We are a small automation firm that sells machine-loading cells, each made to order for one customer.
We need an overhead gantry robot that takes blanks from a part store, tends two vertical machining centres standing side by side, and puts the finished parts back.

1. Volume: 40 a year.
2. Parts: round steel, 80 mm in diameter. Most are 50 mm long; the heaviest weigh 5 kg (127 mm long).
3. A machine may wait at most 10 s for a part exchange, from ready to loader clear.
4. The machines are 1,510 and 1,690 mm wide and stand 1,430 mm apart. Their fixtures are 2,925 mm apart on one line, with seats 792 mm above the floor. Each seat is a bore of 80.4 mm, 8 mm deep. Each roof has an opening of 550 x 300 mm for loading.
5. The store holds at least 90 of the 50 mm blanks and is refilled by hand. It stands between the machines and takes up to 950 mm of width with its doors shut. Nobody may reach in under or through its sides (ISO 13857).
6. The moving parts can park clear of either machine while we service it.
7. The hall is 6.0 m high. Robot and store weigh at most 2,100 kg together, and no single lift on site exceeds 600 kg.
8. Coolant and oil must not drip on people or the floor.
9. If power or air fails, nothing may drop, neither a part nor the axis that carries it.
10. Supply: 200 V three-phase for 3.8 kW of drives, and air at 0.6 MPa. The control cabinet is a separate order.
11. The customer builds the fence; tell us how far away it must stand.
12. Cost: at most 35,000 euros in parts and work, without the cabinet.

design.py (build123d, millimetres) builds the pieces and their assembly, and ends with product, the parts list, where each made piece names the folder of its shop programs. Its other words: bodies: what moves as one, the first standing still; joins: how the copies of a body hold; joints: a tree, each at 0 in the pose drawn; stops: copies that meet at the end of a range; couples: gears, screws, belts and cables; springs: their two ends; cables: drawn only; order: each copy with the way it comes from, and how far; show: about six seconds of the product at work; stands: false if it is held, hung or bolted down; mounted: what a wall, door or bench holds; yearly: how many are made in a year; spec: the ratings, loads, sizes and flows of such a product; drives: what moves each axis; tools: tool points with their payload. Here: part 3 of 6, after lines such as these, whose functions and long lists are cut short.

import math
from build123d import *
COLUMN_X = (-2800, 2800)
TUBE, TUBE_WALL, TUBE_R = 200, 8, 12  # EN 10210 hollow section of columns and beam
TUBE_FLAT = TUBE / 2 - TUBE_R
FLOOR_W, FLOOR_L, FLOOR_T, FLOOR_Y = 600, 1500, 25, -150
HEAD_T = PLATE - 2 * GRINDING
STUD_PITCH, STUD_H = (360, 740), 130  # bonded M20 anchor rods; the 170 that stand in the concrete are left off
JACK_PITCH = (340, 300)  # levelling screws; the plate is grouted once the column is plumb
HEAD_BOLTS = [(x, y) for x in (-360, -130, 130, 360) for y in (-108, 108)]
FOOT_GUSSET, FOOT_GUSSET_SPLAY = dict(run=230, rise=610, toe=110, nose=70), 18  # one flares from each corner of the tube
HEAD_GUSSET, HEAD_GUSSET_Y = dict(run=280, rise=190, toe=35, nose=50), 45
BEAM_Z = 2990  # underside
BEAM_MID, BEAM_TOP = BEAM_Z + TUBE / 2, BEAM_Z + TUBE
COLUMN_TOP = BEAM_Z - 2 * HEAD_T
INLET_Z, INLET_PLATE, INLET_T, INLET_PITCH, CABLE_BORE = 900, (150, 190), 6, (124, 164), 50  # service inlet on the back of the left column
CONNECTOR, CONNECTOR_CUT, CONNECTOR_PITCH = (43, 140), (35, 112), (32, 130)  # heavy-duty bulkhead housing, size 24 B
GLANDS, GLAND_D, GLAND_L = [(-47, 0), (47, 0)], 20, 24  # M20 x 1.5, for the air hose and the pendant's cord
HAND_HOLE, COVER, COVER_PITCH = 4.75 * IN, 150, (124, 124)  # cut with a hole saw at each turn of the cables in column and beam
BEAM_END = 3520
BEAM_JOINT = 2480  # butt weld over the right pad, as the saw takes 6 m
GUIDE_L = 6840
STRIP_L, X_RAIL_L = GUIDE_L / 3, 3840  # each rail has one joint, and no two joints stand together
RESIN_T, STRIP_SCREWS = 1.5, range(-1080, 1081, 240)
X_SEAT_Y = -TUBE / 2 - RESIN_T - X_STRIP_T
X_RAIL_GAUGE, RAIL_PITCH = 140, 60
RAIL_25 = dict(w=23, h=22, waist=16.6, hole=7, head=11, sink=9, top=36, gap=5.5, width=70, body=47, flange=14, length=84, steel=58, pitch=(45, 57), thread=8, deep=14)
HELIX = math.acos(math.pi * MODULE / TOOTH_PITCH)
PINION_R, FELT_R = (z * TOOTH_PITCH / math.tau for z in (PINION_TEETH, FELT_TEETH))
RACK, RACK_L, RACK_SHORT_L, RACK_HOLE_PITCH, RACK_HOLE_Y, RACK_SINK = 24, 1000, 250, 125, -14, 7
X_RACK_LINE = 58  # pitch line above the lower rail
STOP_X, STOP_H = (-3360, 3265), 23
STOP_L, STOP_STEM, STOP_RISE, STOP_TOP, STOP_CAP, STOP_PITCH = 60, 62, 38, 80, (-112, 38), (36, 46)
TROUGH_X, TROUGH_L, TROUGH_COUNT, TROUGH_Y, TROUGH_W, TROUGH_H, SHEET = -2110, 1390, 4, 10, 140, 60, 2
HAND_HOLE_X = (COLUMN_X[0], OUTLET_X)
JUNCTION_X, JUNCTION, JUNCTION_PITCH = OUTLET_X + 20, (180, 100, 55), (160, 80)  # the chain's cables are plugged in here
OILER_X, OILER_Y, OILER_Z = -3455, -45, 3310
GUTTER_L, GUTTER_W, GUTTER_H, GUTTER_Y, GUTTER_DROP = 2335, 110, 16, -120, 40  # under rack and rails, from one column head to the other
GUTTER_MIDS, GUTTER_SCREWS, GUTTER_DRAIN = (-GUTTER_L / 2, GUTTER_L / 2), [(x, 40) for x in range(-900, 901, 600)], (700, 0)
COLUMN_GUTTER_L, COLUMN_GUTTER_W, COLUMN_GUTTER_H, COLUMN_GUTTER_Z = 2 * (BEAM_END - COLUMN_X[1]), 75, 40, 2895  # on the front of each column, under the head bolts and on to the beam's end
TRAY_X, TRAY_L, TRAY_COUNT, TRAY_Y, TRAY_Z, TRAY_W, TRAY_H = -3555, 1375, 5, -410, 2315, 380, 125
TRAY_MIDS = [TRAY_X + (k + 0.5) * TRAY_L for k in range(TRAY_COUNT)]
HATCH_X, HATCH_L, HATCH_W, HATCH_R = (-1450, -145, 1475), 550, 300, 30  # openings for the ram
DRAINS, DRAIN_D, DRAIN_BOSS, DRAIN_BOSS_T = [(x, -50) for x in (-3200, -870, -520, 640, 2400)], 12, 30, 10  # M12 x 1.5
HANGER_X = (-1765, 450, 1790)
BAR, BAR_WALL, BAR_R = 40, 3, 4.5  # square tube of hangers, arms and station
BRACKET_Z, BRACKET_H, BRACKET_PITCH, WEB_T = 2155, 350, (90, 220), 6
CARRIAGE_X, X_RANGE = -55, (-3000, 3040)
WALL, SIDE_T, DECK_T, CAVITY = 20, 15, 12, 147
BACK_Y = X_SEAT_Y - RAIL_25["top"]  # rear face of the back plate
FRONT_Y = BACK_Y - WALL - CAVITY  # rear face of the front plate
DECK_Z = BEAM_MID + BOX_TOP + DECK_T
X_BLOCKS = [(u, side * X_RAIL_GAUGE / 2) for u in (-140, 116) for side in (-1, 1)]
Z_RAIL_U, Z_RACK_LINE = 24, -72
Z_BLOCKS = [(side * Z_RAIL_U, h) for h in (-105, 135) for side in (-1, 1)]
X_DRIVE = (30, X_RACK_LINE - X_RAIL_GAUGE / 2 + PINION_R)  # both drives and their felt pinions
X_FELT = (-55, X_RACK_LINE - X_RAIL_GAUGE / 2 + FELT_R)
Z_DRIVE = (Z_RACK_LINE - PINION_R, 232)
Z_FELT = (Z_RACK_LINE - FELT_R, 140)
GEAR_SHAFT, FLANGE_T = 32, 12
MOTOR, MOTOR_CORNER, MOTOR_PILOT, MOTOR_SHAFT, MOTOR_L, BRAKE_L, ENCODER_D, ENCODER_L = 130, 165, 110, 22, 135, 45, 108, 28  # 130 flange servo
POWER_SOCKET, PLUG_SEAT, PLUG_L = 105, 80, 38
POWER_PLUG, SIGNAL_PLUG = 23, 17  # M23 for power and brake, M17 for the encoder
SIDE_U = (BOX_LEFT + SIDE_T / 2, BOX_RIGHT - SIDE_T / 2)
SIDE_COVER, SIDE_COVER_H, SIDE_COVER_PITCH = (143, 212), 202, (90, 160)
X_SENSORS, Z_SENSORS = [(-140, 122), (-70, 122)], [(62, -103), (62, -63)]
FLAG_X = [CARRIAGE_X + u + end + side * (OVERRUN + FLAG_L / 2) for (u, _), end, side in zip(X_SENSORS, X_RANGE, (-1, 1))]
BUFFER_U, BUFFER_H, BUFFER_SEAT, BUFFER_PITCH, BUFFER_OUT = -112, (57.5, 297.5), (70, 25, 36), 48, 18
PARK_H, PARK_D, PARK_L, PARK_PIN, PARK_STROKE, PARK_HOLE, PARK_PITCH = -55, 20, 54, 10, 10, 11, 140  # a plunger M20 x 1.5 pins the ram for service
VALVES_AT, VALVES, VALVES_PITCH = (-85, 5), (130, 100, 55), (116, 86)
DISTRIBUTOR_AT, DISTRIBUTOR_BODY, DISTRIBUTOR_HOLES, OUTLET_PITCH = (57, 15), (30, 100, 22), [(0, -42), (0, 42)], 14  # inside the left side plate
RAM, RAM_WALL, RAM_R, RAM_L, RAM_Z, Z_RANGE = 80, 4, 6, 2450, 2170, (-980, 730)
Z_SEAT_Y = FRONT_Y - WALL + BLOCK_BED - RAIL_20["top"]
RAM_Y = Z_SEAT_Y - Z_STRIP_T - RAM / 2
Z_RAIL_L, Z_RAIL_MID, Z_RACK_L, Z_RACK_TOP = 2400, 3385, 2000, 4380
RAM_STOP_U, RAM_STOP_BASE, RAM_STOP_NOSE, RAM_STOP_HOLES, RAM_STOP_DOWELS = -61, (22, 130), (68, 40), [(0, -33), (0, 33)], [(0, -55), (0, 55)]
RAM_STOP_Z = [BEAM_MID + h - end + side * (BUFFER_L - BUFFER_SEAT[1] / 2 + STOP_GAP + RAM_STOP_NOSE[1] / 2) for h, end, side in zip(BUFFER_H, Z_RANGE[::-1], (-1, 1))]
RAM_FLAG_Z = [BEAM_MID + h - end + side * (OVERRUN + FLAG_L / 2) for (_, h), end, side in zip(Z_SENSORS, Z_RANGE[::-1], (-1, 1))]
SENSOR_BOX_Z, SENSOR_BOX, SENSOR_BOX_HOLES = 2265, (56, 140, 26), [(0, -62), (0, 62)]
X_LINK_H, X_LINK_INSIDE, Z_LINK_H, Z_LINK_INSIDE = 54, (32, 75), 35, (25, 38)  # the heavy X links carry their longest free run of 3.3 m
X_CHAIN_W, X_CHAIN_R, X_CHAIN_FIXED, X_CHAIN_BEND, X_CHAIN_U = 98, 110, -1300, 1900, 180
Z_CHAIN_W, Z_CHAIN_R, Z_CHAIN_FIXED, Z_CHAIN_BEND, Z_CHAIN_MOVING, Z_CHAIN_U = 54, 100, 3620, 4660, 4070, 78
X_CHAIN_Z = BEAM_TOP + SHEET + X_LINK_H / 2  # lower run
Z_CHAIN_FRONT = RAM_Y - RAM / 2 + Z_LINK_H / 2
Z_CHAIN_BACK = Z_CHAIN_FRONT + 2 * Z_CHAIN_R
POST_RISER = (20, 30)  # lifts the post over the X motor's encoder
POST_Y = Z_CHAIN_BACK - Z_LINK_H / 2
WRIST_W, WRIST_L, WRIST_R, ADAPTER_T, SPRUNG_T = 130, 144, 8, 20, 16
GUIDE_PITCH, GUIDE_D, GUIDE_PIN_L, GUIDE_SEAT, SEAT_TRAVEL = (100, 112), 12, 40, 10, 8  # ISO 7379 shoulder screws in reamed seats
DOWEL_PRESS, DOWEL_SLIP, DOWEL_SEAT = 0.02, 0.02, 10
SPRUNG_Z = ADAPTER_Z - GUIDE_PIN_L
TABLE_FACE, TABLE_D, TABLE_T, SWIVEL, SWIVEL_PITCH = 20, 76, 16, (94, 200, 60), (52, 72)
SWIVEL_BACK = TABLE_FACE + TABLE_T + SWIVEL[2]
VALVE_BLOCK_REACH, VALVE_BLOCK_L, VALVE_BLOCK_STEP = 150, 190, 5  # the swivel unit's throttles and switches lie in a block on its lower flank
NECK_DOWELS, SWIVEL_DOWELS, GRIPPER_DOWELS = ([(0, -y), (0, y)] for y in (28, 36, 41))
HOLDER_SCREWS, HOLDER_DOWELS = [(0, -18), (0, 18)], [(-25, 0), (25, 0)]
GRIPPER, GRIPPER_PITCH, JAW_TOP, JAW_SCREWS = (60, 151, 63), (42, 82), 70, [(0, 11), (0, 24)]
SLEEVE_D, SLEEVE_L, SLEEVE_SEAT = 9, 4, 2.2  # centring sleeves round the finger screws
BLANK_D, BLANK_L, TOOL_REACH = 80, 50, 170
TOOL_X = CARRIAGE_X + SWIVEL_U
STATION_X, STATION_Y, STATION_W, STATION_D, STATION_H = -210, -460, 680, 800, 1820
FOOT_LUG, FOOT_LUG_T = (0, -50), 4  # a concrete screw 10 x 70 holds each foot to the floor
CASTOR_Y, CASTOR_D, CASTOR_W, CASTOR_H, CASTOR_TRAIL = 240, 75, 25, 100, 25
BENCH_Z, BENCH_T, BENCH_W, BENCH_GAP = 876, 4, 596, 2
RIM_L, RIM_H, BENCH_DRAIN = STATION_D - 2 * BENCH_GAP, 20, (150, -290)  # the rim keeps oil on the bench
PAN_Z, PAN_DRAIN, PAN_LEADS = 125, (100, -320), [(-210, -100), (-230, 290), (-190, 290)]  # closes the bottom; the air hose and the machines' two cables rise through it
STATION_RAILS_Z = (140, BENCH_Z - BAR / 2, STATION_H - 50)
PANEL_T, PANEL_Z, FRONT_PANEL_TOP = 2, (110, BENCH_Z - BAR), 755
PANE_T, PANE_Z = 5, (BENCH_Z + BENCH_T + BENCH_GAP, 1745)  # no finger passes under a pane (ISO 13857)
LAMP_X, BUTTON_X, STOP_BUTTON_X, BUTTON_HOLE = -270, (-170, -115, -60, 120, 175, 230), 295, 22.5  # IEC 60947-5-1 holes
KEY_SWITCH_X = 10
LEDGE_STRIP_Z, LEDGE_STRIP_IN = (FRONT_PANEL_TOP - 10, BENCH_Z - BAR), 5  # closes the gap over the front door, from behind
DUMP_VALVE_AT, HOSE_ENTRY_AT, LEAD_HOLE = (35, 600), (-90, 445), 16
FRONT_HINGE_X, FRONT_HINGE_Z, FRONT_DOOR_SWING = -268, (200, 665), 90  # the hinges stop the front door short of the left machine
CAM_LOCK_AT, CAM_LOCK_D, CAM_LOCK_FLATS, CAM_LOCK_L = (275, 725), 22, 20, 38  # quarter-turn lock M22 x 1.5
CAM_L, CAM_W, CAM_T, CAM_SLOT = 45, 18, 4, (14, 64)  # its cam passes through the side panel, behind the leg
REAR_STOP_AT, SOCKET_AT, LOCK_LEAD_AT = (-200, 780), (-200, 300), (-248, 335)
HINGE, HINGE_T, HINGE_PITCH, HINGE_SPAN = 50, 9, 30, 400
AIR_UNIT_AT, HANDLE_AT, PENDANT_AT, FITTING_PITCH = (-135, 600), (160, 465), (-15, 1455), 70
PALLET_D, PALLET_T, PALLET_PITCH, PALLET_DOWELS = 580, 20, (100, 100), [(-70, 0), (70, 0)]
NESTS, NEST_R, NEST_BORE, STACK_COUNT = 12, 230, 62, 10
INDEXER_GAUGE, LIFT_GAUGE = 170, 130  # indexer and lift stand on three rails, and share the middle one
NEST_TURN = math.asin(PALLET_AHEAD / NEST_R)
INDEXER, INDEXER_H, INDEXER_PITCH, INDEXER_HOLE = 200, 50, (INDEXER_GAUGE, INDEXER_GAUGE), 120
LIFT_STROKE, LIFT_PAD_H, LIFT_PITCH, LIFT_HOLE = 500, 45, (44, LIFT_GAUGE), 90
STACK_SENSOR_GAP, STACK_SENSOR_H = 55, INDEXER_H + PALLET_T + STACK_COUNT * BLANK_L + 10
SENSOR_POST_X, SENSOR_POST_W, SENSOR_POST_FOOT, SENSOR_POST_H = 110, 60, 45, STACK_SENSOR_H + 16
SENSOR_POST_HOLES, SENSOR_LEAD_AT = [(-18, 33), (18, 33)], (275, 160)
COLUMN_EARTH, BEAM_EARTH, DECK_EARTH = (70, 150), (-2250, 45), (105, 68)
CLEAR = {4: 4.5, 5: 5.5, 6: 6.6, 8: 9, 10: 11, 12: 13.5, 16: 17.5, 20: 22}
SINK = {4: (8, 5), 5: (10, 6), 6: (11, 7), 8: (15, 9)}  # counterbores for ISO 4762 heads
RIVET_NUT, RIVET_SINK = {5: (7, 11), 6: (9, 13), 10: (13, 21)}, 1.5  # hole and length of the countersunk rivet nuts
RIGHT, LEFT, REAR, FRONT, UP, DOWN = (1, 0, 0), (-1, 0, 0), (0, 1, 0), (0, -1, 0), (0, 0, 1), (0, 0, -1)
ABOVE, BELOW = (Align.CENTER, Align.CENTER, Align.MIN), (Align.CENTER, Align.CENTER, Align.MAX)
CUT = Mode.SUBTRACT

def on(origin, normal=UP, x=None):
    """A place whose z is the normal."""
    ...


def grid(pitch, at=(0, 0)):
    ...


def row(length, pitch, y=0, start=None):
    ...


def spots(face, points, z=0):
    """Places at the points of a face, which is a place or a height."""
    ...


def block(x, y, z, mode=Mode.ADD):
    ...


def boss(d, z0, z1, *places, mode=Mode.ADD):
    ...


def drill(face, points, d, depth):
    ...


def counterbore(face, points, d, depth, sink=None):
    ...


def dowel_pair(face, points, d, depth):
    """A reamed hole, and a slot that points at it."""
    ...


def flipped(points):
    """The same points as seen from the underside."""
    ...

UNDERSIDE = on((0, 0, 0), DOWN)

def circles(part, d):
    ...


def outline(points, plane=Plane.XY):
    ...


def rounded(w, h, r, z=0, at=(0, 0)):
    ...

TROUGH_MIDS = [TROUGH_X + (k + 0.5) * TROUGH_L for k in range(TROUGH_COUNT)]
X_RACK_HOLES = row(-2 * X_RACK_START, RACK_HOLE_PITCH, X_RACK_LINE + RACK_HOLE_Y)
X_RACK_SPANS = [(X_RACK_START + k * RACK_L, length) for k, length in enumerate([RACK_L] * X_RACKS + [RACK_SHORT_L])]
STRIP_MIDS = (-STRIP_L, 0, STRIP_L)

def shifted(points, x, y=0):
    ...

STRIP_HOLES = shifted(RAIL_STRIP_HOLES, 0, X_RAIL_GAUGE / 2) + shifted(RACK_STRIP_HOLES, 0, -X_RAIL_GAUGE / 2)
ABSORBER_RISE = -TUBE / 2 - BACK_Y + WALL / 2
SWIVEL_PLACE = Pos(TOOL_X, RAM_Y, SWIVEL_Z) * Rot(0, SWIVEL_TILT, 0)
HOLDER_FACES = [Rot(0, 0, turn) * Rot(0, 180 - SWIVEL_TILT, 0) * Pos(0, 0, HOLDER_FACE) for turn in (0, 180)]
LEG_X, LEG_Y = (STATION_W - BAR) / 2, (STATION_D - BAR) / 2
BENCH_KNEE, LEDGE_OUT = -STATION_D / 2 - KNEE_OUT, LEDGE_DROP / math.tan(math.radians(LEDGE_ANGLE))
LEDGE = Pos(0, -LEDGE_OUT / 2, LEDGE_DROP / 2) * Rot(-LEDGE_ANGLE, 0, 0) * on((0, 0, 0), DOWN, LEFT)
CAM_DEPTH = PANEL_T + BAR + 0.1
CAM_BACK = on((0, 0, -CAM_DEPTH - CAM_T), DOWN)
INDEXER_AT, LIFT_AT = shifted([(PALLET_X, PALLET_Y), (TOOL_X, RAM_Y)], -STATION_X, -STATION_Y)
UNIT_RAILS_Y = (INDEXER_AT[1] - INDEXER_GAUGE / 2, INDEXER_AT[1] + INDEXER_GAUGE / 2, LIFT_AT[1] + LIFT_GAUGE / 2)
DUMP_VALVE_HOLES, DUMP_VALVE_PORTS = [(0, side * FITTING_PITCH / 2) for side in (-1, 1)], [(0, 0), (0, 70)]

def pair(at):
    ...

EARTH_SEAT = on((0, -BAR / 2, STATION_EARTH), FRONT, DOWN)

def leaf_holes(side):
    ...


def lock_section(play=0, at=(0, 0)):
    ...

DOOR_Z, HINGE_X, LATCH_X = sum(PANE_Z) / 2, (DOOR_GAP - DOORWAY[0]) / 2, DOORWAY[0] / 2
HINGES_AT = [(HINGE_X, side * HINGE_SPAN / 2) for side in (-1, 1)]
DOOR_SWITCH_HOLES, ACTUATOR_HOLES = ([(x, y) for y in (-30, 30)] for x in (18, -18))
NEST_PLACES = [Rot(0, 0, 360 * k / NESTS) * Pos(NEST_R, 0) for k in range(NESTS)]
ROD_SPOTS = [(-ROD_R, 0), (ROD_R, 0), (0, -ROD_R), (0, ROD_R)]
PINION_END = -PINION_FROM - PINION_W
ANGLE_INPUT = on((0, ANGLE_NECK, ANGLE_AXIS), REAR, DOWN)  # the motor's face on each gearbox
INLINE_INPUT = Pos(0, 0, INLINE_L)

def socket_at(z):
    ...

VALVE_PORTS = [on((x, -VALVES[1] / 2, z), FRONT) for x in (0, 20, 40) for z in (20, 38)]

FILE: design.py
VALVE_SUPPLY = on((VALVES[0] / 2 - 14, 25, X_LINK_H / 2), RIGHT)


def make_valve_terminal():
    w, d, h = VALVES[0] / 2, VALVES[1] / 2, VALVES[2]
    with BuildPart() as terminal:
        block((-w, w), (-d, d), (0, 8))
        block((14 - w, w - 14), (-d, d), (8, h - 8))
        for x in (0, 20, 40):
            block((x - 9, x + 9), (-d, d), (h - 8, h))
        drill(8, grid(VALVES_PITCH), CLEAR[5], 8)
        boss(5, -6, 0, *VALVE_PORTS, mode=CUT)
        boss(16, 0, 20, VALVE_SUPPLY, VALVE_SUPPLY * Pos(-22, 0))  # air supply and bus plug
    return terminal.part


NIPPLE_L = 12
X_OUTLETS, Z_OUTLETS = ([on((side * DISTRIBUTOR_BODY[0] / 2, y, DISTRIBUTOR_BODY[2] / 2), (side, 0, 0)) for y, _ in row(5 * OUTLET_PITCH, OUTLET_PITCH)] for side in (1, -1))
OIL_INLET = on((0, DISTRIBUTOR_BODY[1] / 2, DISTRIBUTOR_BODY[2] / 2), REAR)


def make_oil_distributor():
    with BuildPart() as distributor:
        Box(*DISTRIBUTOR_BODY, align=ABOVE)
        boss(9, 0, NIPPLE_L, OIL_INLET, *X_OUTLETS, *Z_OUTLETS)
        drill(DISTRIBUTOR_BODY[2], DISTRIBUTOR_HOLES, CLEAR[5], DISTRIBUTOR_BODY[2])
    return distributor.part


def make_oil_fitting():
    with BuildPart() as fitting:
        extrude(hexagon(8), 4)
        boss(7.8, 4, NIPPLE_L)
        boss(6, -5, 0)
        Hole(1)
    return fitting.part


FITTING_L = 19


def make_air_fitting():
    with BuildPart() as fitting:
        with BuildSketch():
            RegularPolygon(5, 6, major_radius=False)
        extrude(amount=5)
        boss(9.6, 5, FITTING_L)
        boss(5, -4, 0)
        boss(2.5, -4, FITTING_L, mode=CUT)
        boss(6, 5, FITTING_L, mode=CUT)
    return fitting.part


SENSOR_BOX_PORTS = [(x, y) for y in (-36, 0, 36) for x in (-13, 13)]


def make_sensor_box():
    with BuildPart() as box:
        extrude(rounded(*SENSOR_BOX[:2], 8), SENSOR_BOX[2])
        boss(15, 0, 10, *spots(SENSOR_BOX[2], SENSOR_BOX_PORTS))
        counterbore(SENSOR_BOX[2], SENSOR_BOX_HOLES, 4, SENSOR_BOX[2])
    return box.part


# ================================================================ bought: swivel and grippers
SWIVEL_PORTS = spots(SWIVEL_BACK, [(x, y) for y in (-72, 72) for x in (-24, 0, 24)])
TABLE_PORTS = [Rot(0, 0, turn) * on((TABLE_D / 2 - 1, 0, TABLE_FACE + TABLE_T / 2), RIGHT) for turn in (60, 95, 240, 275)]
GRIPPER_PORTS = [on((x, GRIPPER[1] / 2, 14), REAR) for x in (-12, 12)]
GRIPPER_SEAT, SWIVEL_SINK = 25, 20


def make_swivel_body():
    face, flank, tip, step = TABLE_FACE + TABLE_T, SWIVEL[0] / 2, VALVE_BLOCK_REACH, VALVE_BLOCK_STEP
    with BuildPart() as body:
        extrude(rounded(*SWIVEL[:2], 4, z=face), SWIVEL[2])
        extrude(outline([(flank, face + step), (tip - 3 * step, face + step), (tip, face + 4 * step), (tip + 4 * step - SWIVEL[2], SWIVEL_BACK), (flank, SWIVEL_BACK)], Plane.XZ), VALVE_BLOCK_L / 2, both=True)
        boss(16, 0, 14, *[on((x, side * SWIVEL[1] / 2, face + 30), (0, side, 0)) for x in (-26, 26) for side in (-1, 1)])  # end stops and dampers
        boss(40.06, face, face + 45, mode=CUT)
        boss(52, face + 11.9, face + 32.1, mode=CUT)
        counterbore(on((0, 0, face), DOWN), grid(SWIVEL_PITCH), 6, SWIVEL[2], sink=SWIVEL_SINK)
        boss(5, -6, 0, *SWIVEL_PORTS, mode=CUT)
        dowel_pair(SWIVEL_BACK, SWIVEL_DOWELS, 6, 8)
    return body.part


def make_swivel_table():
    face = TABLE_FACE + TABLE_T
    with BuildPart() as table:
        boss(TABLE_D, TABLE_FACE, face - 0.5)
        boss(40, TABLE_FACE, face + 44)
        boss(50, face + 12, face + 32)  # pinion between the piston racks
        drill(on((0, 0, TABLE_FACE), DOWN), HOLDER_SCREWS, 8, 13)
        dowel_pair(on((0, 0, TABLE_FACE), DOWN), HOLDER_DOWELS, 6, 8)
        boss(12, 0, 2, *TABLE_PORTS, mode=CUT)
        boss(5, -6, 0, *TABLE_PORTS, mode=CUT)
    return table.part


def jaw_section(play):
    half = [(12 + play, 41 - play), (12 + play, 53 + play), (9 + play, 53 + play), (9 + play, GRIPPER[2] + 1)]
    return outline(half + [(-x, z) for x, z in half[::-1]], Plane.XZ)


def make_gripper_body():
    with BuildPart() as body:
        extrude(rounded(*GRIPPER[:2], 3), GRIPPER[2])
        extrude(jaw_section(0.04), GRIPPER[1] / 2, both=True, mode=CUT)
        block((-7, 7), (-50, 50), (34.5, 41), CUT)
        counterbore(GRIPPER[2], grid(GRIPPER_PITCH), 6, GRIPPER[2], sink=GRIPPER[2] - GRIPPER_SEAT)
        boss(5, -6, 0, *GRIPPER_PORTS, mode=CUT)
        dowel_pair(UNDERSIDE, GRIPPER_DOWELS, 6, 8)
    return body.part


def make_gripper_jaw():
    with BuildPart() as jaw:
        extrude(Pos(0, 33, 0) * jaw_section(0), 30, both=True)
        block((-14, 14), (3, 63), (GRIPPER[2] + 0.5, JAW_TOP))
        block((0.5, 6.5), (3, 36), (35, 41))
        block((0.5, 6.5), (-25, 3), (35, 40.5))  # its rack of the synchronising pair
        drill(JAW_TOP, JAW_SCREWS, 6, 15)
        drill(JAW_TOP, JAW_SCREWS, SLEEVE_D, SLEEVE_L / 2)
    return jaw.part


def make_blank():
    with BuildPart() as blank:
        Cylinder(BLANK_D / 2, BLANK_L)
        chamfer(blank.edges().filter_by(GeomType.CIRCLE), 1)
    return blank.part


# ================================================================ bought: fittings of the station
def make_levelling_foot():
    with BuildPart() as foot:
        revolve(outline([(0, 0), (30, 0), (30, 6), (12, 20), (6, 20), (6, 100), (0, 100)], Plane.XZ))
        extrude(rounded(30, 30 - FOOT_LUG[1], 14, at=(0, FOOT_LUG[1] / 2)), FOOT_LUG_T)
        drill(FOOT_LUG_T, [FOOT_LUG], CLEAR[10], FOOT_LUG_T)
    return foot.part


CASTOR_AXLE = on((CASTOR_TRAIL, 0, CASTOR_H - CASTOR_D / 2), REAR)


def make_castor():
    (x, _, z), w = CASTOR_AXLE.position, CASTOR_W / 2
    with BuildPart() as fork:  # z runs toward the floor
        extrude(outline([(-14, 15), (20, 15), (x + 12, z + 10), (x - 12, z + 10)], Plane.XZ), w + 4, both=True)
        block((-CASTOR_D, CASTOR_D), (-w - 0.5, w + 0.5), (20, CASTOR_H), CUT)
        boss(38, 0, 18)
        boss(10, -20, 0)
        boss(8, -w - 4, w + 4, CASTOR_AXLE)
    return fork.part


def make_castor_wheel():
    with BuildPart() as wheel:
        boss(CASTOR_D, -CASTOR_W / 2, CASTOR_W / 2)
        fillet(circles(wheel, CASTOR_D), 5)
        boss(8.1, -CASTOR_W, CASTOR_W, mode=CUT)
    return wheel.part


INDEXER_SOCKET, LIFT_SOCKET = on((-50, 0, -170), LEFT), on((-40, 0, -700), LEFT)


def make_indexer():
    with BuildPart() as housing:
        extrude(rounded(INDEXER, INDEXER, 8), FLANGE_T)
        boss(INDEXER - 10, FLANGE_T, INDEXER_H - 5)
        extrude(rounded(80, 80, 6), -200)  # gearing and motor
        boss(SIGNAL_PLUG, -10, 0, INDEXER_SOCKET)
        boss(170.1, 20, INDEXER_H, mode=CUT)
        boss(180.2, 20, 35.1, mode=CUT)
        drill(FLANGE_T, grid(INDEXER_PITCH), CLEAR[6], FLANGE_T)
    return housing.part


def make_indexer_table():
    with BuildPart() as table:
        boss(170, 20.05, INDEXER_H)
        boss(180, 20.05, 35)  # inner ring of its bearing
        drill(INDEXER_H, grid(PALLET_PITCH), 8, 18)
        dowel_pair(INDEXER_H, PALLET_DOWELS, 8, DOWEL_SEAT + 2)
    return table.part


def make_lift():
    with BuildPart() as cylinder:
        extrude(rounded(LIFT_HOLE + 6, LIFT_GAUGE + 30, 8), FLANGE_T)
        boss(45, FLANGE_T, LIFT_PAD_H - 15)
        extrude(rounded(60, 60, 6), -LIFT_STROKE - 250)  # screw and motor
        boss(SIGNAL_PLUG, -10, 0, LIFT_SOCKET)
        boss(25.06, -LIFT_STROKE - 70, LIFT_PAD_H, mode=CUT)
        drill(FLANGE_T, grid(LIFT_PITCH), CLEAR[6], FLANGE_T)
    return cylinder.part


def make_lift_rod():
    with BuildPart() as rod:
        boss(25, -LIFT_STROKE - 60, LIFT_PAD_H)
        boss(NEST_BORE - 6, LIFT_PAD_H - 10, LIFT_PAD_H)
        chamfer(circles(rod, NEST_BORE - 6), 1)
    return rod.part


def make_tube_plug():
    inner = BAR - 2 * BAR_WALL
    with BuildPart() as plug:  # its ribs are drawn pressed flat
        extrude(rounded(BAR, BAR, BAR_R), 4)
        extrude(rounded(inner, inner, 3), -12)
        extrude(rounded(inner - 4, inner - 4, 1), -12, mode=CUT)
    return plug.part


def make_button(head, height):
    with BuildPart() as button:  # cap and bezel as one
        boss(29, 0, 6)
        boss(22, -BENCH_T - 12, height - 4)
        boss(head, height - 10, height)
        fillet(circles(button, head)[-1], 3)
    return button.part


def make_contact_block():
    with BuildPart() as contacts:
        with Locations((0, 0, -BENCH_T)):
            Box(30, 40, 43, align=BELOW)
        boss(22, -BENCH_T - 16, 0, mode=CUT)
    return contacts.part


def make_air_unit():
    with BuildPart() as unit:  # its back is z = 0, y is up
        block((-75, 75), (-22, 22), (0, 56))
        boss(44, 22, 125, on((-35, 0, 30), FRONT), on((35, 0, 30), FRONT))  # bowls
        boss(36, 22, 70, on((-35, 0, 30), REAR))  # regulator knob
        boss(42, 56, 76, Pos(-35, 0))  # gauge
        boss(30, 22, 50, on((35, 0, 30), REAR))  # knob of the shut-off valve
        drill(UNDERSIDE, pair((0, 0)), 5, 12)
    return unit.part


def make_dump_valve():
    with BuildPart() as valve:  # its back is z = 0, y is up
        extrude(rounded(44, 90, 4), 56)
        block((-16, 16), (45, 90), (10, 46))  # coil and pressure switch
        boss(LEAD_HOLE - 1, -14, 10, *spots(0, DUMP_VALVE_PORTS))  # outlet and socket
        drill(UNDERSIDE, DUMP_VALVE_HOLES, 5, 12)
    return valve.part


def make_handle():
    with BuildPart() as handle:
        extrude(rounded(FITTING_PITCH + 16, 20, 6), 32)
        block((8 - FITTING_PITCH / 2, FITTING_PITCH / 2 - 8), (-10, 10), (0, 22), CUT)
        drill(UNDERSIDE, pair((0, 0)), 5, 14)
    return handle.part


HINGE_PIN, KNUCKLE = on((0, 0, HINGE_T), REAR), 14


def make_hinge_leaf(side, stop=False):
    """The leaf toward -x has the outer knuckles and the pin; the leaves meet when the door is right open, or at a right angle if it has a stop."""
    with BuildPart() as leaf:
        block((side, side * HINGE / 2), (-HINGE / 2, HINGE / 2), (0, HINGE_T))
        if stop:
            block((-KNUCKLE, 0), (-HINGE / 2, HINGE / 2), (HINGE_T, HINGE_T + KNUCKLE))
        boss(KNUCKLE + 0.4, -HINGE / 2, HINGE / 2, HINGE_PIN, mode=CUT)
        for span in [(-HINGE / 2, -12), (12, HINGE / 2)] if side < 0 else [(-11.95, 11.95)]:
            boss(KNUCKLE, *span, HINGE_PIN)
            block((side, side * KNUCKLE), span, (0, HINGE_T))
        boss(6 if side < 0 else 6.06, -HINGE / 2, HINGE / 2, HINGE_PIN, mode=Mode.ADD if side < 0 else CUT)
        drill(UNDERSIDE, leaf_holes(side), 5, HINGE_T - 1)
    return leaf.part


LATCH_H, ACTUATOR_T = 80, 14


def make_door_switch():
    with BuildPart() as switch:  # behind the pane; x = 0 is the edge of the doorway
        block((4, 32), (-LATCH_H / 2, LATCH_H / 2), (-32, 0))
        block((-30, 4), (-LATCH_H / 2, LATCH_H / 2), (-32, -ACTUATOR_T))
        drill(0, DOOR_SWITCH_HOLES, 5, 12)
    return switch.part


def make_door_actuator():
    with BuildPart() as actuator:
        block((-30, -6), (-LATCH_H / 2, LATCH_H / 2), (-ACTUATOR_T, 0))
        drill(0, ACTUATOR_HOLES, 5, 12)
    return actuator.part


def make_cam_lock():
    with BuildPart() as housing:  # z = 0 is the face of the door
        boss(28, 0, 5)
        chamfer(circles(housing, 28)[-1], 1.5)
        extrude(lock_section(), -CAM_LOCK_L)
        boss(12.08, -CAM_LOCK_L, 0, mode=CUT)
        boss(18.4, 0, 5, mode=CUT)
        with BuildSketch(Plane.XY.offset(-20)):  # room for the quarter turn of the stop lug
            Circle(8.5)
            with Locations((3.5, -3.5)):
                Rectangle(10, 10, mode=Mode.INTERSECT)
        extrude(amount=10, mode=CUT)
    return housing.part


def make_lock_insert():
    with BuildPart() as insert:
        boss(12, -CAM_DEPTH, 0)
        boss(18, 0, 4)
        block((-4, 4), (-4, 4), (0.3 - CAM_DEPTH - CAM_T, 10))  # squares for the 8 mm key and for the cam
        block((0, 8), (-1.5, 1.5), (-19, -11))
        boss(16, -CAM_DEPTH, -CAM_LOCK_L - 0.1)
        drill(CAM_BACK, [(0, 0)], 6, 13)
    return insert.part


def make_lock_cam():
    with BuildPart() as cam:
        extrude(rounded(CAM_L + CAM_W / 2, CAM_W, 4, at=(CAM_L / 2 - CAM_W / 4, 0)), -CAM_T)
        Box(8.05, 8.05, CAM_T, align=BELOW, mode=CUT)
    return cam.part


LUG_T, LUG_MOUTH = 1.5, on((18, 0, 3), RIGHT)


def make_earth_lug():
    with BuildPart() as lug:
        boss(11, 0, LUG_T)
        block((0, 12), (-2.5, 2.5), (0, LUG_T))
        boss(5.6, -8, 0, LUG_MOUTH)
        drill(LUG_T, [(0, 0)], 6.4, LUG_T)
    return lug.part


def make_pendant_cradle():
    with BuildPart() as cradle:
        boss(225, 0, 28)
        fillet(circles(cradle, 225)[-1], 8)
        boss(180, 14, 28, mode=CUT)
        drill(UNDERSIDE, pair((0, 0)), 5, 12)
    return cradle.part


PENDANT_STOP = on((0, 90, 44), REAR)


def make_pendant():
    with BuildPart() as pendant:
        boss(180, 14, 62)
        fillet(circles(pendant, 180)[-1], 14)
        extrude(rounded(104, 66, 4, z=60, at=(0, 14)), 2, mode=CUT)
        boss(12, 62, 64, *spots(0, row(100, 20, -40)))
        block((-96, -80), (-30, 30), (32, 46))  # enabling switch
        drill(PENDANT_STOP, [(0, 0)], 16, 15)
    return pendant.part


def make_pendant_stop():
    with BuildPart() as button:
        boss(16, -15, 8)
        boss(30, 8, 18)
        fillet(circles(button, 30)[-1], 3)
    return button.part


# ================================================================ fasteners
def hexagon(across, z=0):
    with BuildSketch(Plane.XY.offset(z), mode=Mode.PRIVATE) as shape:
        RegularPolygon(across / 2, 6, major_radius=False)
    return shape.sketch


def make_cap_screw(d, length):  # ISO 4762
    head, key = {4: (7, 3), 5: (8.5, 4), 6: (10, 5), 8: (13, 6), 10: (16, 8)}[d]
    with BuildPart() as screw:
        boss(head, 0, d)
        boss(d, -length, 0)
        extrude(hexagon(key, d), -0.55 * d, mode=CUT)
    return screw.part

def make_button_screw(d, length):  # ISO 7380
    head, height, key = {5: (9.5, 2.75, 3), 6: (10.5, 3.3, 4)}[d]
    with BuildPart() as screw:
        revolve(outline([(0, -length), (d / 2, -length), (d / 2, 0), (head / 2, 0), (head / 2, height / 3), (d / 2, height), (0, height)], Plane.XZ))
        extrude(hexagon(key, height), -2, mode=CUT)
    return screw.part


def make_countersunk_screw():  # ISO 10642 M12 x 30
    with BuildPart() as screw:
        revolve(outline([(0, -30), (6, -30), (6, -7.44), (13.44, 0), (0, 0)], Plane.XZ))
        extrude(hexagon(8), -4.5, mode=CUT)
    return screw.part


def make_hex_bolt(d, length):  # ISO 4017
    across, height = {8: (13, 5.3), 16: (24, 10)}[d]
    with BuildPart() as bolt:
        extrude(hexagon(across), height)
        boss(d, -length, 0)
    return bolt.part


def make_set_screw(d, length):  # ISO 4026
    with BuildPart() as screw:
        boss(d, -length, 0)
        chamfer(circles(screw, d)[0], 0.6)
        extrude(hexagon(d / 2), -3, mode=CUT)
    return screw.part


def make_nut(d, across, height):
    with BuildPart() as nut:
        extrude(hexagon(across), height)
        Hole(d / 2)
    return nut.part


def make_lock_nut():  # ISO 7040 M8
    with BuildPart() as nut:
        extrude(hexagon(13), 6.8)
        boss(12, 6.8, 9.2)
        Hole(4)
    return nut.part


def make_rivet_nut(d):
    hole, length = RIVET_NUT[d]
    with BuildPart() as nut:  # as set, with its neck folded to a collar behind the wall
        boss(hole, -length, 0)
        boss(hole + 2 * RIVET_SINK, -d, -BAR_WALL)
        Cone(hole / 2, hole / 2 + RIVET_SINK, RIVET_SINK, align=BELOW)
        drill(0, [(0, 0)], d, length)
        drill(0, [(0, 0)], d + 0.6, d)
    return nut.part


def make_washer(bore, d, t=3):  # ISO 7089, and the sealing washers
    with BuildPart() as washer:
        boss(d, 0, t)
        Hole(bore / 2)
    return washer.part


def make_pin(d, z0, z1):
    with BuildPart() as pin:
        boss(d, z0, z1)
        chamfer(pin.edges().filter_by(GeomType.CIRCLE), 0.6)
    return pin.part


def make_shoulder_screw():
    with BuildPart() as screw:
        boss(18, 0, 9)
        boss(GUIDE_D - 0.04, -GUIDE_PIN_L - GUIDE_SEAT, 0)
        boss(10, -GUIDE_PIN_L - GUIDE_SEAT - 16, 0)
        extrude(hexagon(6, 9), -5, mode=CUT)
    return screw.part


# ================================================================ the customer's machining centres, which the robot tends; the outside, and the main parts of the work space
LEFT_MACHINE = dict(x=(-2440, -930), y=(-720, 600), z=(120, 540, 1715), door=((-2790, -1995), (165, 1695)), window=((-2680, -2130), (790, 1455)), taper=0, mouth=((-2025, -1470), (560, 1555)),
                    panel=((-1370, -940), (780, 1455)), screen=((-1300, -1000), (1140, 1300)), head=((-2090, -1835), 2335, 2270), chain=((-1790,), 370, 500, 2430), lamp=-1465, base=60, hatch=HATCH_X[0],
                    box=((-1410, -930), (540, 1675)), rack=((-1340, -985), (565, 765)), side=([(-475, 135)], (700, 1585)), bed=600, guard=760, cord=-1055, inward=1)
RIGHT_MACHINE = dict(x=(500, 2190), y=(-730, 950), z=(140, 440, 1850), door=((505, 1470), (545, 1855)), window=((675, 1330), (740, 1560)), taper=75, mouth=((1440, 1960), (505, 1575)),
                     panel=((2005, 2175), (1010, 1670)), screen=((2060, 2120), (1350, 1450)), head=((1170, 1500), 1850, 1850), chain=((1000, 1105), 100, 420, 2340), lamp=2060, base=220, hatch=HATCH_X[2],
                     box=((1985, 2190), (480, 1850)), rack=((2000, 2165), (600, 1000)), side=([(-620, -80), (-80, 460)], (900, 1680)), bed=500, guard=560, header=1675, tank=1255, skirt=(520, 820), inward=-1)
CHANGER, CHANGER_ARM_Z = ((-2415, -2090), (-230, 250), (1290, 1695)), 1210  # the tool changer beside the left machine's head
CABINET = ((-1500, -930), (600, 1780), (0, 1980))  # behind the left machine, with its cooler and vent toward the station
COOLER, VENT = ((1040, 1700), (800, 1470)), ((1040, 1590), (1730, 1930))
SPINDLE_DRIVE = [((1130, 1230), (-80, 160), 2230), ((1130, 1310), (-70, 150), 2060), ((930, 1140), (-130, -60), 2050)]  # motors on the right machine's roof
ROOF_FAN = (1520, -60)
FIXTURE_Z, FIXTURE_OFFSET, FIXTURE_RIM = 792, 75, 8  # table and fixture
AT_MACHINE = HATCH_X[0] + FIXTURE_OFFSET - TOOL_X
MACHINES = LEFT_MACHINE, RIGHT_MACHINE
LOCK_Z, LOCK_H, LOCK_DEPTH, STRIKER_DEPTH = 1400, 90, 32, 52  # the guard lock inside each door, two channels
INTERFACE, INTERFACE_AT = (160, 120, 70), (-250, 620)  # the robot interface, on the side toward the station


def lock_place(m):
    return on((m["mouth"][0][1], m["y"][0] + 20, LOCK_Z), REAR)


def striker_place(m):
    return on((m["door"][0][1], m["y"][0], LOCK_Z), REAR)


def interface_place(m):
    return on((m["x"][m["inward"] > 0], *INTERFACE_AT), (m["inward"], 0, 0))


def make_machine_lock():
    with BuildPart() as lock:
        block((-6, 32), (-LOCK_H / 2, LOCK_H / 2), (0, LOCK_DEPTH))
    return lock.part


def make_machine_striker():
    with BuildPart() as striker:
        block((-30, -6), (-LOCK_H / 2, LOCK_H / 2), (0, STRIKER_DEPTH))
    return striker.part


def make_machine_interface():
    with BuildPart() as box:
        extrude(rounded(*INTERFACE[:2], 6), INTERFACE[2])
    return box.part


def make_machine_bed(m):
    with BuildPart() as bed:
        block(m["x"], (m["y"][0], m["bed"]), m["z"][:2])
        chamfer(bed.edges().filter_by(Axis.Z), 12)
        block((m["x"][0] + 120, m["hatch"] + FIXTURE_OFFSET - 360), (RAM_Y - 150, 190), (m["z"][1], m["guard"]))  # way cover
        boss(130, 0, m["z"][0], *spots(0, grid((700, m["y"][1] - m["y"][0] - 240), (sum(m["x"]) / 2 + 50, sum(m["y"]) / 2))))
        if "tank" in m:
            block(m["x"], (m["bed"] - 500, m["tank"]), (0, m["z"][0] + 20))
    return bed.part


def make_machine_enclosure(m):
    (x0, x1), (y0, y1), (_, floor, roof) = m["x"], m["y"], m["z"]
    with BuildPart() as shell:
        block(m["x"], m["y"], (floor, roof))
        chamfer(shell.edges().filter_by(Axis.Z), 12)
        block((x0 + 20, x1 - 20), (y0 + 20, y1 - 20), (floor, roof - 20), CUT)
        block(m["mouth"][0], (y0, y0 + 20), m["mouth"][1], CUT)
        block(m["box"][0], (y0 - 60, y0 + 20), m["box"][1])
        block(m["panel"][0], (y0 - 60, y0), m["panel"][1], CUT)
        drill(interface_place(m), [(0, 0)], LEAD_HOLE, 20)
        extrude(rounded(HATCH_L, HATCH_W, HATCH_R, roof - 20, (m["hatch"], TRAY_Y)), 20, mode=CUT)
        if "skirt" in m:
            block(m["x"], (y1 - 20, m["tank"]), m["skirt"])
        block(m["head"][0], (200, 500), (floor, m["head"][2]))  # column and spindle head
        block(m["head"][0], (-100, 200), (1300, m["head"][1]))
    return shell.part


def make_machine_spindle(m):
    with BuildPart() as spindle:
        boss(130, 1220, 1300, Pos(sum(m["head"][0]) / 2, 10))
        boss(60, 1140, 1220, Pos(sum(m["head"][0]) / 2, 10))
    return spindle.part


def make_machine_changer():
    x, y, (bottom, _) = CHANGER
    with BuildPart() as changer:
        block(*CHANGER)
        chamfer(changer.edges().filter_by(Axis.Y).group_by(Axis.Z)[0].sort_by(Axis.X)[0], 120)
        boss(110, CHANGER_ARM_Z, bottom, Pos(x[1] - 90, y[0] + 70))
        block((x[1] - 260, x[1] + 60), (y[0] + 40, y[0] + 100), (CHANGER_ARM_Z - 30, CHANGER_ARM_Z))
    return changer.part


def make_machine_cabinet():
    with BuildPart() as cabinet:
        block(*CABINET)
        chamfer(cabinet.edges().filter_by(Axis.Z), 12)
    return cabinet.part


def make_machine_grille(y, z):
    x = CABINET[0][1]
    with BuildPart() as grille:
        block((x, x + 20), y, z)
        for slot in range(z[0] + 40, z[1] - 40, 50):
            block((x + 10, x + 20), (y[0] + 40, y[1] - 40), (slot, slot + 20), CUT)
    return grille.part


def make_machine_fan():
    with BuildPart() as fan:
        with Locations((*ROOF_FAN, RIGHT_MACHINE["z"][2])):
            Cone(90, 45, 135, align=ABOVE)
    return fan.part


def machine_window(m, z):
    (x0, x1), (z0, z1) = m["window"]
    with BuildSketch(Plane.XZ.offset(z - m["y"][0]), mode=Mode.PRIVATE) as shape:
        Polygon((x0, z0), (x1 - m["taper"], z0), (x1, z1), (x0, z1), align=None)
        fillet(shape.vertices(), 50)
    return shape.sketch


def make_machine_door(m):
    (_, x1), y = m["door"][0], m["y"][0]
    with BuildPart() as door:
        block(m["door"][0], (y - 30, y), m["door"][1])
        extrude(machine_window(m, 0), 30, mode=CUT)
        block((x1 - 75, x1 - 50), (y - 80, y - 30), (900, 1350))
        block((x1 - 75, x1 - 50), (y - 58, y - 30), (930, 1320), CUT)
        if "header" in m:
            (x0, _), (z0, _), seam = *m["door"], m["header"]
            fillet(door.edges().filter_by(Axis.Y).group_by(Axis.Z)[-1].sort_by(Axis.X)[0], 70)
            block((x0, x1), (y - 30, y - 24), (seam - 4, seam + 4), CUT)
            boss(24, 0, 5, *spots(on(((x0 + x1) / 2, y - 30, (z0 + seam) / 2), FRONT), grid((x1 - x0 - 100, seam - z0 - 100))))
    return door.part


def make_machine_window(m):
    with BuildPart() as window:
        extrude(machine_window(m, 10), 10)
    return window.part


def make_machine_control(m):
    (x0, x1), (z0, z1), y = *m["panel"], m["y"][0]
    with BuildPart() as control:
        block((x0, x1), (y - 70, y), (z0, z1))
        block(m["screen"][0], (y - 70, y - 64), m["screen"][1], CUT)
        with Locations(on(((x0 + x1) / 2, y - 70, z0 + 200), FRONT)), GridLocations((x1 - x0) / 5, 60, 4, 3):
            Box((x1 - x0) / 8, 36, 6, align=ABOVE)
    return control.part


def make_machine_screen(m):
    with BuildPart() as screen:
        block(m["screen"][0], (m["y"][0] - 68, m["y"][0] - 64), m["screen"][1])
    return screen.part


def make_machine_rack(m):
    (x0, x1), (z0, z1), y = *m["rack"], m["y"][0] - 60
    with BuildPart() as rack:
        block((x0, x1), (y - 10, y), (z0, z1))
        for z in range(z1, z0, -100):
            block((x0, x1), (y - 60, y), (z - 20, z))
            boss(36, z - 75, z, *spots(0, row(x1 - x0, 55, y - 35, x0)))
        if "cord" in m:  # the coiled cord of its hand wheel
            with BuildSketch(Plane.XZ.offset(-y)), Locations((m["cord"], z0 - 230)):
                SlotOverall(500, 140, rotation=90)
                SlotOverall(420, 60, rotation=90, mode=CUT)
            extrude(amount=10)
    return rack.part


def make_machine_side_door(m):
    leaves, (z0, z1), x = *m["side"], m["x"][1]
    with BuildPart() as frame:
        for y0, y1 in leaves:
            block((x, x + 8), (y0, y1), (z0, z1))
            block((x, x + 8), (y0 + 110, y1 - 110), (z0 + 110, z1 - 110), CUT)
    return frame.part


def make_machine_table(m):
    x = m["hatch"] + FIXTURE_OFFSET
    with BuildPart() as table:
        block((x - 200, x + 200), (RAM_Y - 150, 190), (m["z"][1], FIXTURE_Z - 170))
        block((x - 350, x + 350), (RAM_Y - 200, RAM_Y + 200), (FIXTURE_Z - 170, FIXTURE_Z - 90))
        boss(170, FIXTURE_Z - 90, FIXTURE_Z + FIXTURE_RIM, Pos(x, RAM_Y))
        drill(FIXTURE_Z + FIXTURE_RIM, [(x, RAM_Y)], BLANK_D + 0.4, FIXTURE_RIM)
    return table.part


def make_machine_duct(m):
    (arches, y, width, top), roof = m["chain"], m["z"][2]
    with BuildPart() as duct:
        with BuildSketch(*[Plane.YZ.offset(x) for x in arches]), Locations((y, roof)):
            SlotOverall(2 * (top - roof), width, rotation=90)
            SlotOverall(2 * (top - roof) - 120, width - 120, rotation=90, mode=CUT)
            Rectangle(2 * width, 2000, align=(Align.CENTER, Align.MAX), mode=CUT)
        extrude(amount=45, both=True)
        for x, depth, height in SPINDLE_DRIVE if m is RIGHT_MACHINE else ():
            block(x, depth, (roof, height))
    return duct.part


def make_machine_lamp_base(m):
    with BuildPart() as base:
        with Locations((m["lamp"], -620, m["z"][2])):
            Box(m["base"], 100, 60, align=ABOVE)
    return base.part


def make_machine_lamp(m):
    place = Pos(m["lamp"], -620, m["z"][2])
    with BuildPart() as lamp:
        boss(24, 60, 300, place)
        for k in range(3):
            boss(56, 130 + 66 * k, 192 + 66 * k, place)
    return lamp.part


# ================================================================ where each copy stands
def every(places, *inner):
    return [place * one for place in places for one in inner]


def meshed(rack, point, radius, z):
    """The place of a pinion whose axis passes through the point, at height z of the rack and in step with its teeth."""
    x = (rack.inverse() * Pos(point.position)).position.X
    return rack * Pos(x, radius, z) * Rot(0, 0, math.degrees(((z - RACK / 2) * math.tan(HELIX) - x) / radius) - 90)


SIDES = [Rot(0, 0, 0), Rot(0, 0, 180)]
COLUMNS = [Pos(x, 0, 0) for x in COLUMN_X]
INLET = on((COLUMN_X[0], TUBE / 2, INLET_Z), REAR)
INLET_FACE = INLET * Pos(0, 0, INLET_T)
COVERS = [on((x, TUBE / 2, BEAM_MID), REAR) for x in HAND_HOLE_X]
JUNCTION_PLACE = Pos(JUNCTION_X, TROUGH_Y, BEAM_TOP + SHEET)
GUTTERS = spots(BEAM_Z - GUTTER_DROP - SHEET, [(x, GUTTER_Y) for x in GUTTER_MIDS])
COLUMN_GUTTERS = every(COLUMNS, Pos(0, -(TUBE + COLUMN_GUTTER_W) / 2, COLUMN_GUTTER_Z))
BEAM_FACE, X_SEAT = on((0, -TUBE / 2, BEAM_MID), FRONT), on((0, X_SEAT_Y, BEAM_MID), FRONT)
X_RAILS, X_RAIL_ENDS = (every(every([X_SEAT], *SIDES), Pos(x, -X_RAIL_GAUGE / 2)) for x in ((X_RAIL_L - GUIDE_L) / 2, X_RAIL_L / 2))
X_RACK = spots(X_SEAT, [(x, X_RACK_LINE - X_RAIL_GAUGE / 2) for x, _ in X_RACK_SPANS])
STOPS = spots(BEAM_FACE, [(x, STOP_H) for x in STOP_X])
ABSORBERS = [stop * on((side * STOP_L / 2, 0, ABSORBER_RISE), (side, 0, 0)) for stop, side in zip(STOPS, (-1, 1))]
TROUGHS = spots(BEAM_TOP, [(x, TROUGH_Y) for x in TROUGH_MIDS])
X_FLAGS = spots(BEAM_TOP, [(x, -TUBE / 2) for x in FLAG_X])
OILER_BRACKET, OILER = Pos(OILER_X, OILER_Y, BEAM_TOP), on((OILER_X, OILER_Y, OILER_Z), FRONT)
TRAY = Pos(0, TRAY_Y, TRAY_Z)
TRAY_JOINTS = [TRAY * on((x + TRAY_L / 2, 0, 0), RIGHT) for x in TRAY_MIDS[:-1]]
DRAIN_PLACES = every(spots(TRAY, DRAINS) + every(GUTTERS, Pos(*GUTTER_DRAIN)) + COLUMN_GUTTERS, UNDERSIDE)
FRAME_LUGS = [INLET * Pos(*COLUMN_EARTH) * Rot(0, 0, -90), Pos(*BEAM_EARTH, BEAM_TOP)]
HANGER_PLATES = [on((x, 0, BEAM_Z), DOWN) for x in HANGER_X]
BRACKET_PLATES = [on((x, -TUBE / 2, BRACKET_Z), FRONT) for x in COLUMN_X]

BACK, FACE = on((CARRIAGE_X, BACK_Y, BEAM_MID), FRONT), on((CARRIAGE_X, FRONT_Y, BEAM_MID), FRONT)
DECK = Pos(CARRIAGE_X, 0, DECK_Z)
X_GEARBOX = BACK * Pos(*X_DRIVE, WALL)
Z_GEARBOX = FACE * on((*Z_DRIVE, 0), DOWN)
X_MOTOR, Z_MOTOR = X_GEARBOX * ANGLE_INPUT, Z_GEARBOX * INLINE_INPUT
X_FELT_AXLE, Z_FELT_AXLE = BACK * Pos(*X_FELT), FACE * on((*Z_FELT, WALL), DOWN)
X_PLUGS, Z_PLUGS = ([motor * socket_at(z) for z in (POWER_SOCKET, MOTOR_L + BRAKE_L + ENCODER_L / 2)] for motor in (X_MOTOR, Z_MOTOR))
SIDE_PLATES = [on((CARRIAGE_X + u, FRONT_Y, BEAM_MID), RIGHT) for u in SIDE_U]
SIDE_COVER_PLACE, DISTRIBUTOR = SIDE_PLATES[1] * Pos(CAVITY / 2, SIDE_COVER_H, SIDE_T / 2), SIDE_PLATES[0] * Pos(*DISTRIBUTOR_AT, SIDE_T / 2)
X_BLOCK_PLACES = [BACK * Pos(u, h, -RAIL_25["top"]) * SIDES[u > 0] for u, h in X_BLOCKS]
PARKING = FACE * on((0, PARK_H, 0), DOWN)
SENSOR_GAP = 2.5
X_SWITCHES = spots(BACK * UNDERSIDE, flipped(X_SENSORS), -TUBE / 2 - BACK_Y - SENSOR_GAP)
Z_SWITCHES = spots(FACE, Z_SENSORS, FRONT_Y - RAM_Y - RAM / 2 - SENSOR_GAP)
BUFFER_SEATS = spots(FACE, [(BUFFER_U, h) for h in BUFFER_H], WALL)
BUFFERS = [seat * on((0, -side * BUFFER_SEAT[1] / 2, BUFFER_OUT), (0, side, 0)) for seat, side in zip(BUFFER_SEATS, (-1, 1))]
POST = DECK * Pos(Z_CHAIN_U, POST_Y, POST_RISER[1]) * SIDES[1]
VALVE_TERMINAL, DECK_LUG = DECK * Pos(*VALVES_AT), DECK * Pos(*DECK_EARTH) * Rot(0, 0, -90)
X_CHAIN_ENDS = [Pos(X_CHAIN_FIXED, TROUGH_Y, X_CHAIN_Z), Pos(CARRIAGE_X + X_CHAIN_U, TROUGH_Y, X_CHAIN_Z + 2 * X_CHAIN_R)]
Z_CHAIN_ENDS = [on((CARRIAGE_X + Z_CHAIN_U, y, z), REAR, UP) for y, z in ((Z_CHAIN_BACK, Z_CHAIN_FIXED), (Z_CHAIN_FRONT, Z_CHAIN_MOVING))]

RAM_AXIS = Pos(CARRIAGE_X, RAM_Y, 0)
RAM_FRONT, RAM_RIGHT = RAM_AXIS * on((0, -RAM / 2, 0), FRONT), RAM_AXIS * on((RAM / 2, 0, 0), RIGHT)
Z_SEAT = on((CARRIAGE_X, Z_SEAT_Y, 0), REAR, DOWN)  # x runs down, y to the left
Z_RAILS = spots(Z_SEAT, [(-Z_RAIL_MID, side * Z_RAIL_U) for side in (-1, 1)])
Z_BLOCK_PLACES = [Z_SEAT * Pos(-BEAM_MID - h, -u) * SIDES[h < 0] for u, h in Z_BLOCKS]
Z_RACK = Z_SEAT * Pos(-Z_RACK_TOP, -Z_RACK_LINE)
RAM_STOPS = every(spots(Z_SEAT, [(-z, -RAM_STOP_U) for z in RAM_STOP_Z]), Rot(0, 0, 90))
Z_FLAGS = [RAM_AXIS * on((RAM / 2, RAM / 2, z), RIGHT, UP) for z in RAM_FLAG_Z]
SENSOR_BOX_PLACE = RAM_FRONT * Pos(0, SENSOR_BOX_Z)
SEAT_SWITCH = RAM_AXIS * on((0, 0, SPRUNG_Z + SPRUNG_T + SEAT_TRAVEL + 1), DOWN)
X_PINION = meshed(X_RACK[0], X_GEARBOX, PINION_R, RAIL_25["top"] + WALL)
Z_PINION = meshed(Z_RACK, Z_GEARBOX, PINION_R, FRONT_Y - Z_SEAT_Y)
SHAFT_END = on((0, 0, PINION_END), DOWN)
GRIPPERS = every([SWIVEL_PLACE], *HOLDER_FACES)
BUSHES = spots(RAM_AXIS, grid(GUIDE_PITCH), SPRUNG_Z)
JAWS = every(GRIPPERS, *SIDES)

STATION = Pos(STATION_X, STATION_Y, 0)
LEGS = [STATION * Pos(i * LEG_X, j * LEG_Y) * Rot(0, 0, turn) for i, j, turn in ((1, -1, 0), (1, 1, 90), (-1, 1, 180), (-1, -1, 270))]
STATION_ENDS = [STATION * side * on((0, -STATION_D / 2, 0), FRONT) for side in SIDES]
STATION_SIDES = [STATION * side * on((STATION_W / 2, 0, 0), RIGHT) for side in SIDES]
BENCH = STATION * on((0, BENCH_KNEE, BENCH_Z + BENCH_T), DOWN, LEFT)
STATION_PAN, LEDGE_STRIP = STATION * Pos(0, 0, PAN_Z), STATION_ENDS[0] * Pos(0, LEDGE_STRIP_Z[0], -LEDGE_STRIP_IN - PANEL_T)
STATION_DRAINS = every([STATION * Pos(*BENCH_DRAIN, BENCH_Z), STATION_PAN * Pos(*PAN_DRAIN)], UNDERSIDE)
LAMP, KEY_SWITCH, FRONT_STOP, *BUTTONS = spots(BENCH * LEDGE, [(x, 0) for x in (LAMP_X, KEY_SWITCH_X, STOP_BUTTON_X, *BUTTON_X)])
RECESS = STATION * on((LEG_X - BAR / 2, 0, 0), LEFT, FRONT)
FRONT_HINGES = spots(STATION_ENDS[0], [(FRONT_HINGE_X, z) for z in FRONT_HINGE_Z], PANEL_T)
AIR_UNIT, PENDANT = STATION_ENDS[0] * Pos(*AIR_UNIT_AT, PANEL_T), STATION_ENDS[0] * Pos(*PENDANT_AT, PANE_T)
CAM_LOCK, DUMP_VALVE, HOSE_ENTRY = spots(STATION_ENDS[0], [CAM_LOCK_AT, DUMP_VALVE_AT, HOSE_ENTRY_AT], PANEL_T)
REAR_STOP, STATION_SOCKET = STATION_ENDS[1] * Pos(*REAR_STOP_AT, PANEL_T), STATION_SIDES[1] * Pos(*SOCKET_AT, PANEL_T) * SIDES[1]
BEHIND_PANEL = Pos(0, 0, BENCH_T - PANEL_T)
CASTORS = [STATION * side * on((-LEG_X, y, STATION_RAILS_Z[0] - BAR / 2), DOWN) for side in SIDES[::-1] for y in (-CASTOR_Y, CASTOR_Y)]
INDEXER_PLACE, LIFT, LOCK_LEAD, SENSOR_LEAD = spots(STATION, [INDEXER_AT, LIFT_AT, LOCK_LEAD_AT, SENSOR_LEAD_AT], BENCH_Z + BENCH_T)
SENSOR_POST = LIFT * on((SENSOR_POST_X, 0, 0), UP, FRONT)
STACK_SENSOR = LIFT * on((BLANK_D / 2 + STACK_SENSOR_GAP, 0, STACK_SENSOR_H), LEFT)
UNIT_RAIL_PLACES = [STATION * on((BAR / 2 - LEG_X, y, STATION_RAILS_Z[1]), RIGHT) for y in UNIT_RAILS_Y]
STATION_LUG = UNIT_RAIL_PLACES[2] * EARTH_SEAT
TABLE_PLACE = INDEXER_PLACE * Rot(0, 0, math.degrees(NEST_TURN))
PALLET_PLACE = TABLE_PLACE * Pos(0, 0, INDEXER_H)
STACKS = every([PALLET_PLACE * Pos(0, 0, PALLET_T)], *NEST_PLACES)
RODS = [every(STACKS, *spots(0, diagonal)) for diagonal in (ROD_SPOTS[:2], ROD_SPOTS[2:])]
DOOR = STATION_ENDS[1] * Pos(0, DOOR_Z)
HINGES, LATCH = spots(DOOR, HINGES_AT, PANE_T), DOOR * Pos(LATCH_X, 0)


def cross_rails(*heights):
    return [STATION * on((BAR / 2 - LEG_X, side * LEG_Y, z), RIGHT) for z in heights for side in (-1, 1)]


def side_rails(*heights):
    return [STATION * on((side * LEG_X, BAR / 2 - LEG_Y, z), REAR) for side in (1, -1) for z in heights]


def station_screws(faces, leg, heights, t):
    return every(faces, *spots(t, [(side * leg, z) for side in (-1, 1) for z in heights]))


AT = {
    # columns
    "Floor plate": COLUMNS,
    "Service column": [COLUMNS[0] * Pos(0, 0, FLOOR_T)],
    "Column": [COLUMNS[1] * Pos(0, 0, FLOOR_T)],
    "Foot gusset": every(every(COLUMNS, *SIDES), *[Pos(side * TUBE_FLAT, TUBE_FLAT) * Rot(0, 0, -side * FOOT_GUSSET_SPLAY) * on((0, TUBE_R, FLOOR_T), RIGHT) for side in (-1, 1)]),
    "Side gusset": every(every(COLUMNS, *SIDES), on((TUBE / 2, 0, FLOOR_T), FRONT)),
    "Head plate": every(COLUMNS, Pos(0, 0, COLUMN_TOP)),
    "Head gusset": every(every(COLUMNS, *SIDES), *[on((TUBE / 2, side * HEAD_GUSSET_Y, COLUMN_TOP), REAR) for side in (-1, 1)]),
    "Foot stud": every(COLUMNS, *spots(STUD_H, grid(STUD_PITCH))),
    "Foot washer": every(COLUMNS, *spots(FLOOR_T, grid(STUD_PITCH))),
    "Foot nut": every(COLUMNS, *spots(FLOOR_T + 3, grid(STUD_PITCH))),
    "Jack screw": every(COLUMNS, *spots(40, grid(JACK_PITCH))),
    "Inlet plate": [INLET],
    "Inlet screw": spots(INLET_FACE, grid(INLET_PITCH)),
    "Air bulkhead": spots(INLET_FACE, GLANDS[:1]),
    "Cord gland": spots(INLET_FACE, GLANDS[1:]),
    "Service connector": [INLET_FACE],
    "Connector screw": spots(INLET_FACE, grid(CONNECTOR_PITCH), 5),
    "Head washer": every(COLUMNS, *spots(on((0, 0, COLUMN_TOP), DOWN), HEAD_BOLTS)),
    "Head bolt": every(COLUMNS, *spots(on((0, 0, COLUMN_TOP), DOWN), HEAD_BOLTS, 3)),
    # beam
    "Beam": [Pos((BEAM_JOINT - BEAM_END) / 2, 0, BEAM_MID)],
    "Beam extension": [Pos((BEAM_JOINT + BEAM_END) / 2, 0, BEAM_MID)],
    "Beam pad": every(COLUMNS, Pos(0, 0, BEAM_Z - HEAD_T)),
    "Beam cap": every(SIDES, on((-BEAM_END, 0, BEAM_MID), LEFT)),
    "Hand hole cover": COVERS,
    "Cover screw": every(COVERS, *spots(SHEET, grid(COVER_PITCH))),
    "Rail strip bed": [BEAM_FACE * Pos(0, X_RAIL_GAUGE / 2)],
    "Rack strip bed": [BEAM_FACE * Pos(0, -X_RAIL_GAUGE / 2)],
    "Rail strip": spots(BEAM_FACE, row(GUIDE_L, STRIP_L, X_RAIL_GAUGE / 2), RESIN_T),
    "Left rack strip": [BEAM_FACE * Pos(STRIP_MIDS[0], -X_RAIL_GAUGE / 2, RESIN_T)],
    "Middle rack strip": [BEAM_FACE * Pos(STRIP_MIDS[1], -X_RAIL_GAUGE / 2, RESIN_T)],
    "Right rack strip": [BEAM_FACE * Pos(STRIP_MIDS[2], -X_RAIL_GAUGE / 2, RESIN_T)],
    "Strip screw": spots(X_SEAT, STRIP_HOLES, -SINK[6][1]),
    "X rail": X_RAILS,
    "X rail end": X_RAIL_ENDS,
    "X rail screw": spots(X_SEAT, [p for side in (-1, 1) for p in row(GUIDE_L, RAIL_PITCH, side * X_RAIL_GAUGE / 2)], RAIL_25["h"] - RAIL_25["sink"]),
    "X rack": X_RACK[:-1],
    "X rack end": X_RACK[-1:],
    "X rack screw": spots(X_SEAT, shifted(X_RACK_HOLES, 0, -X_RAIL_GAUGE / 2), RACK - RACK_SINK),
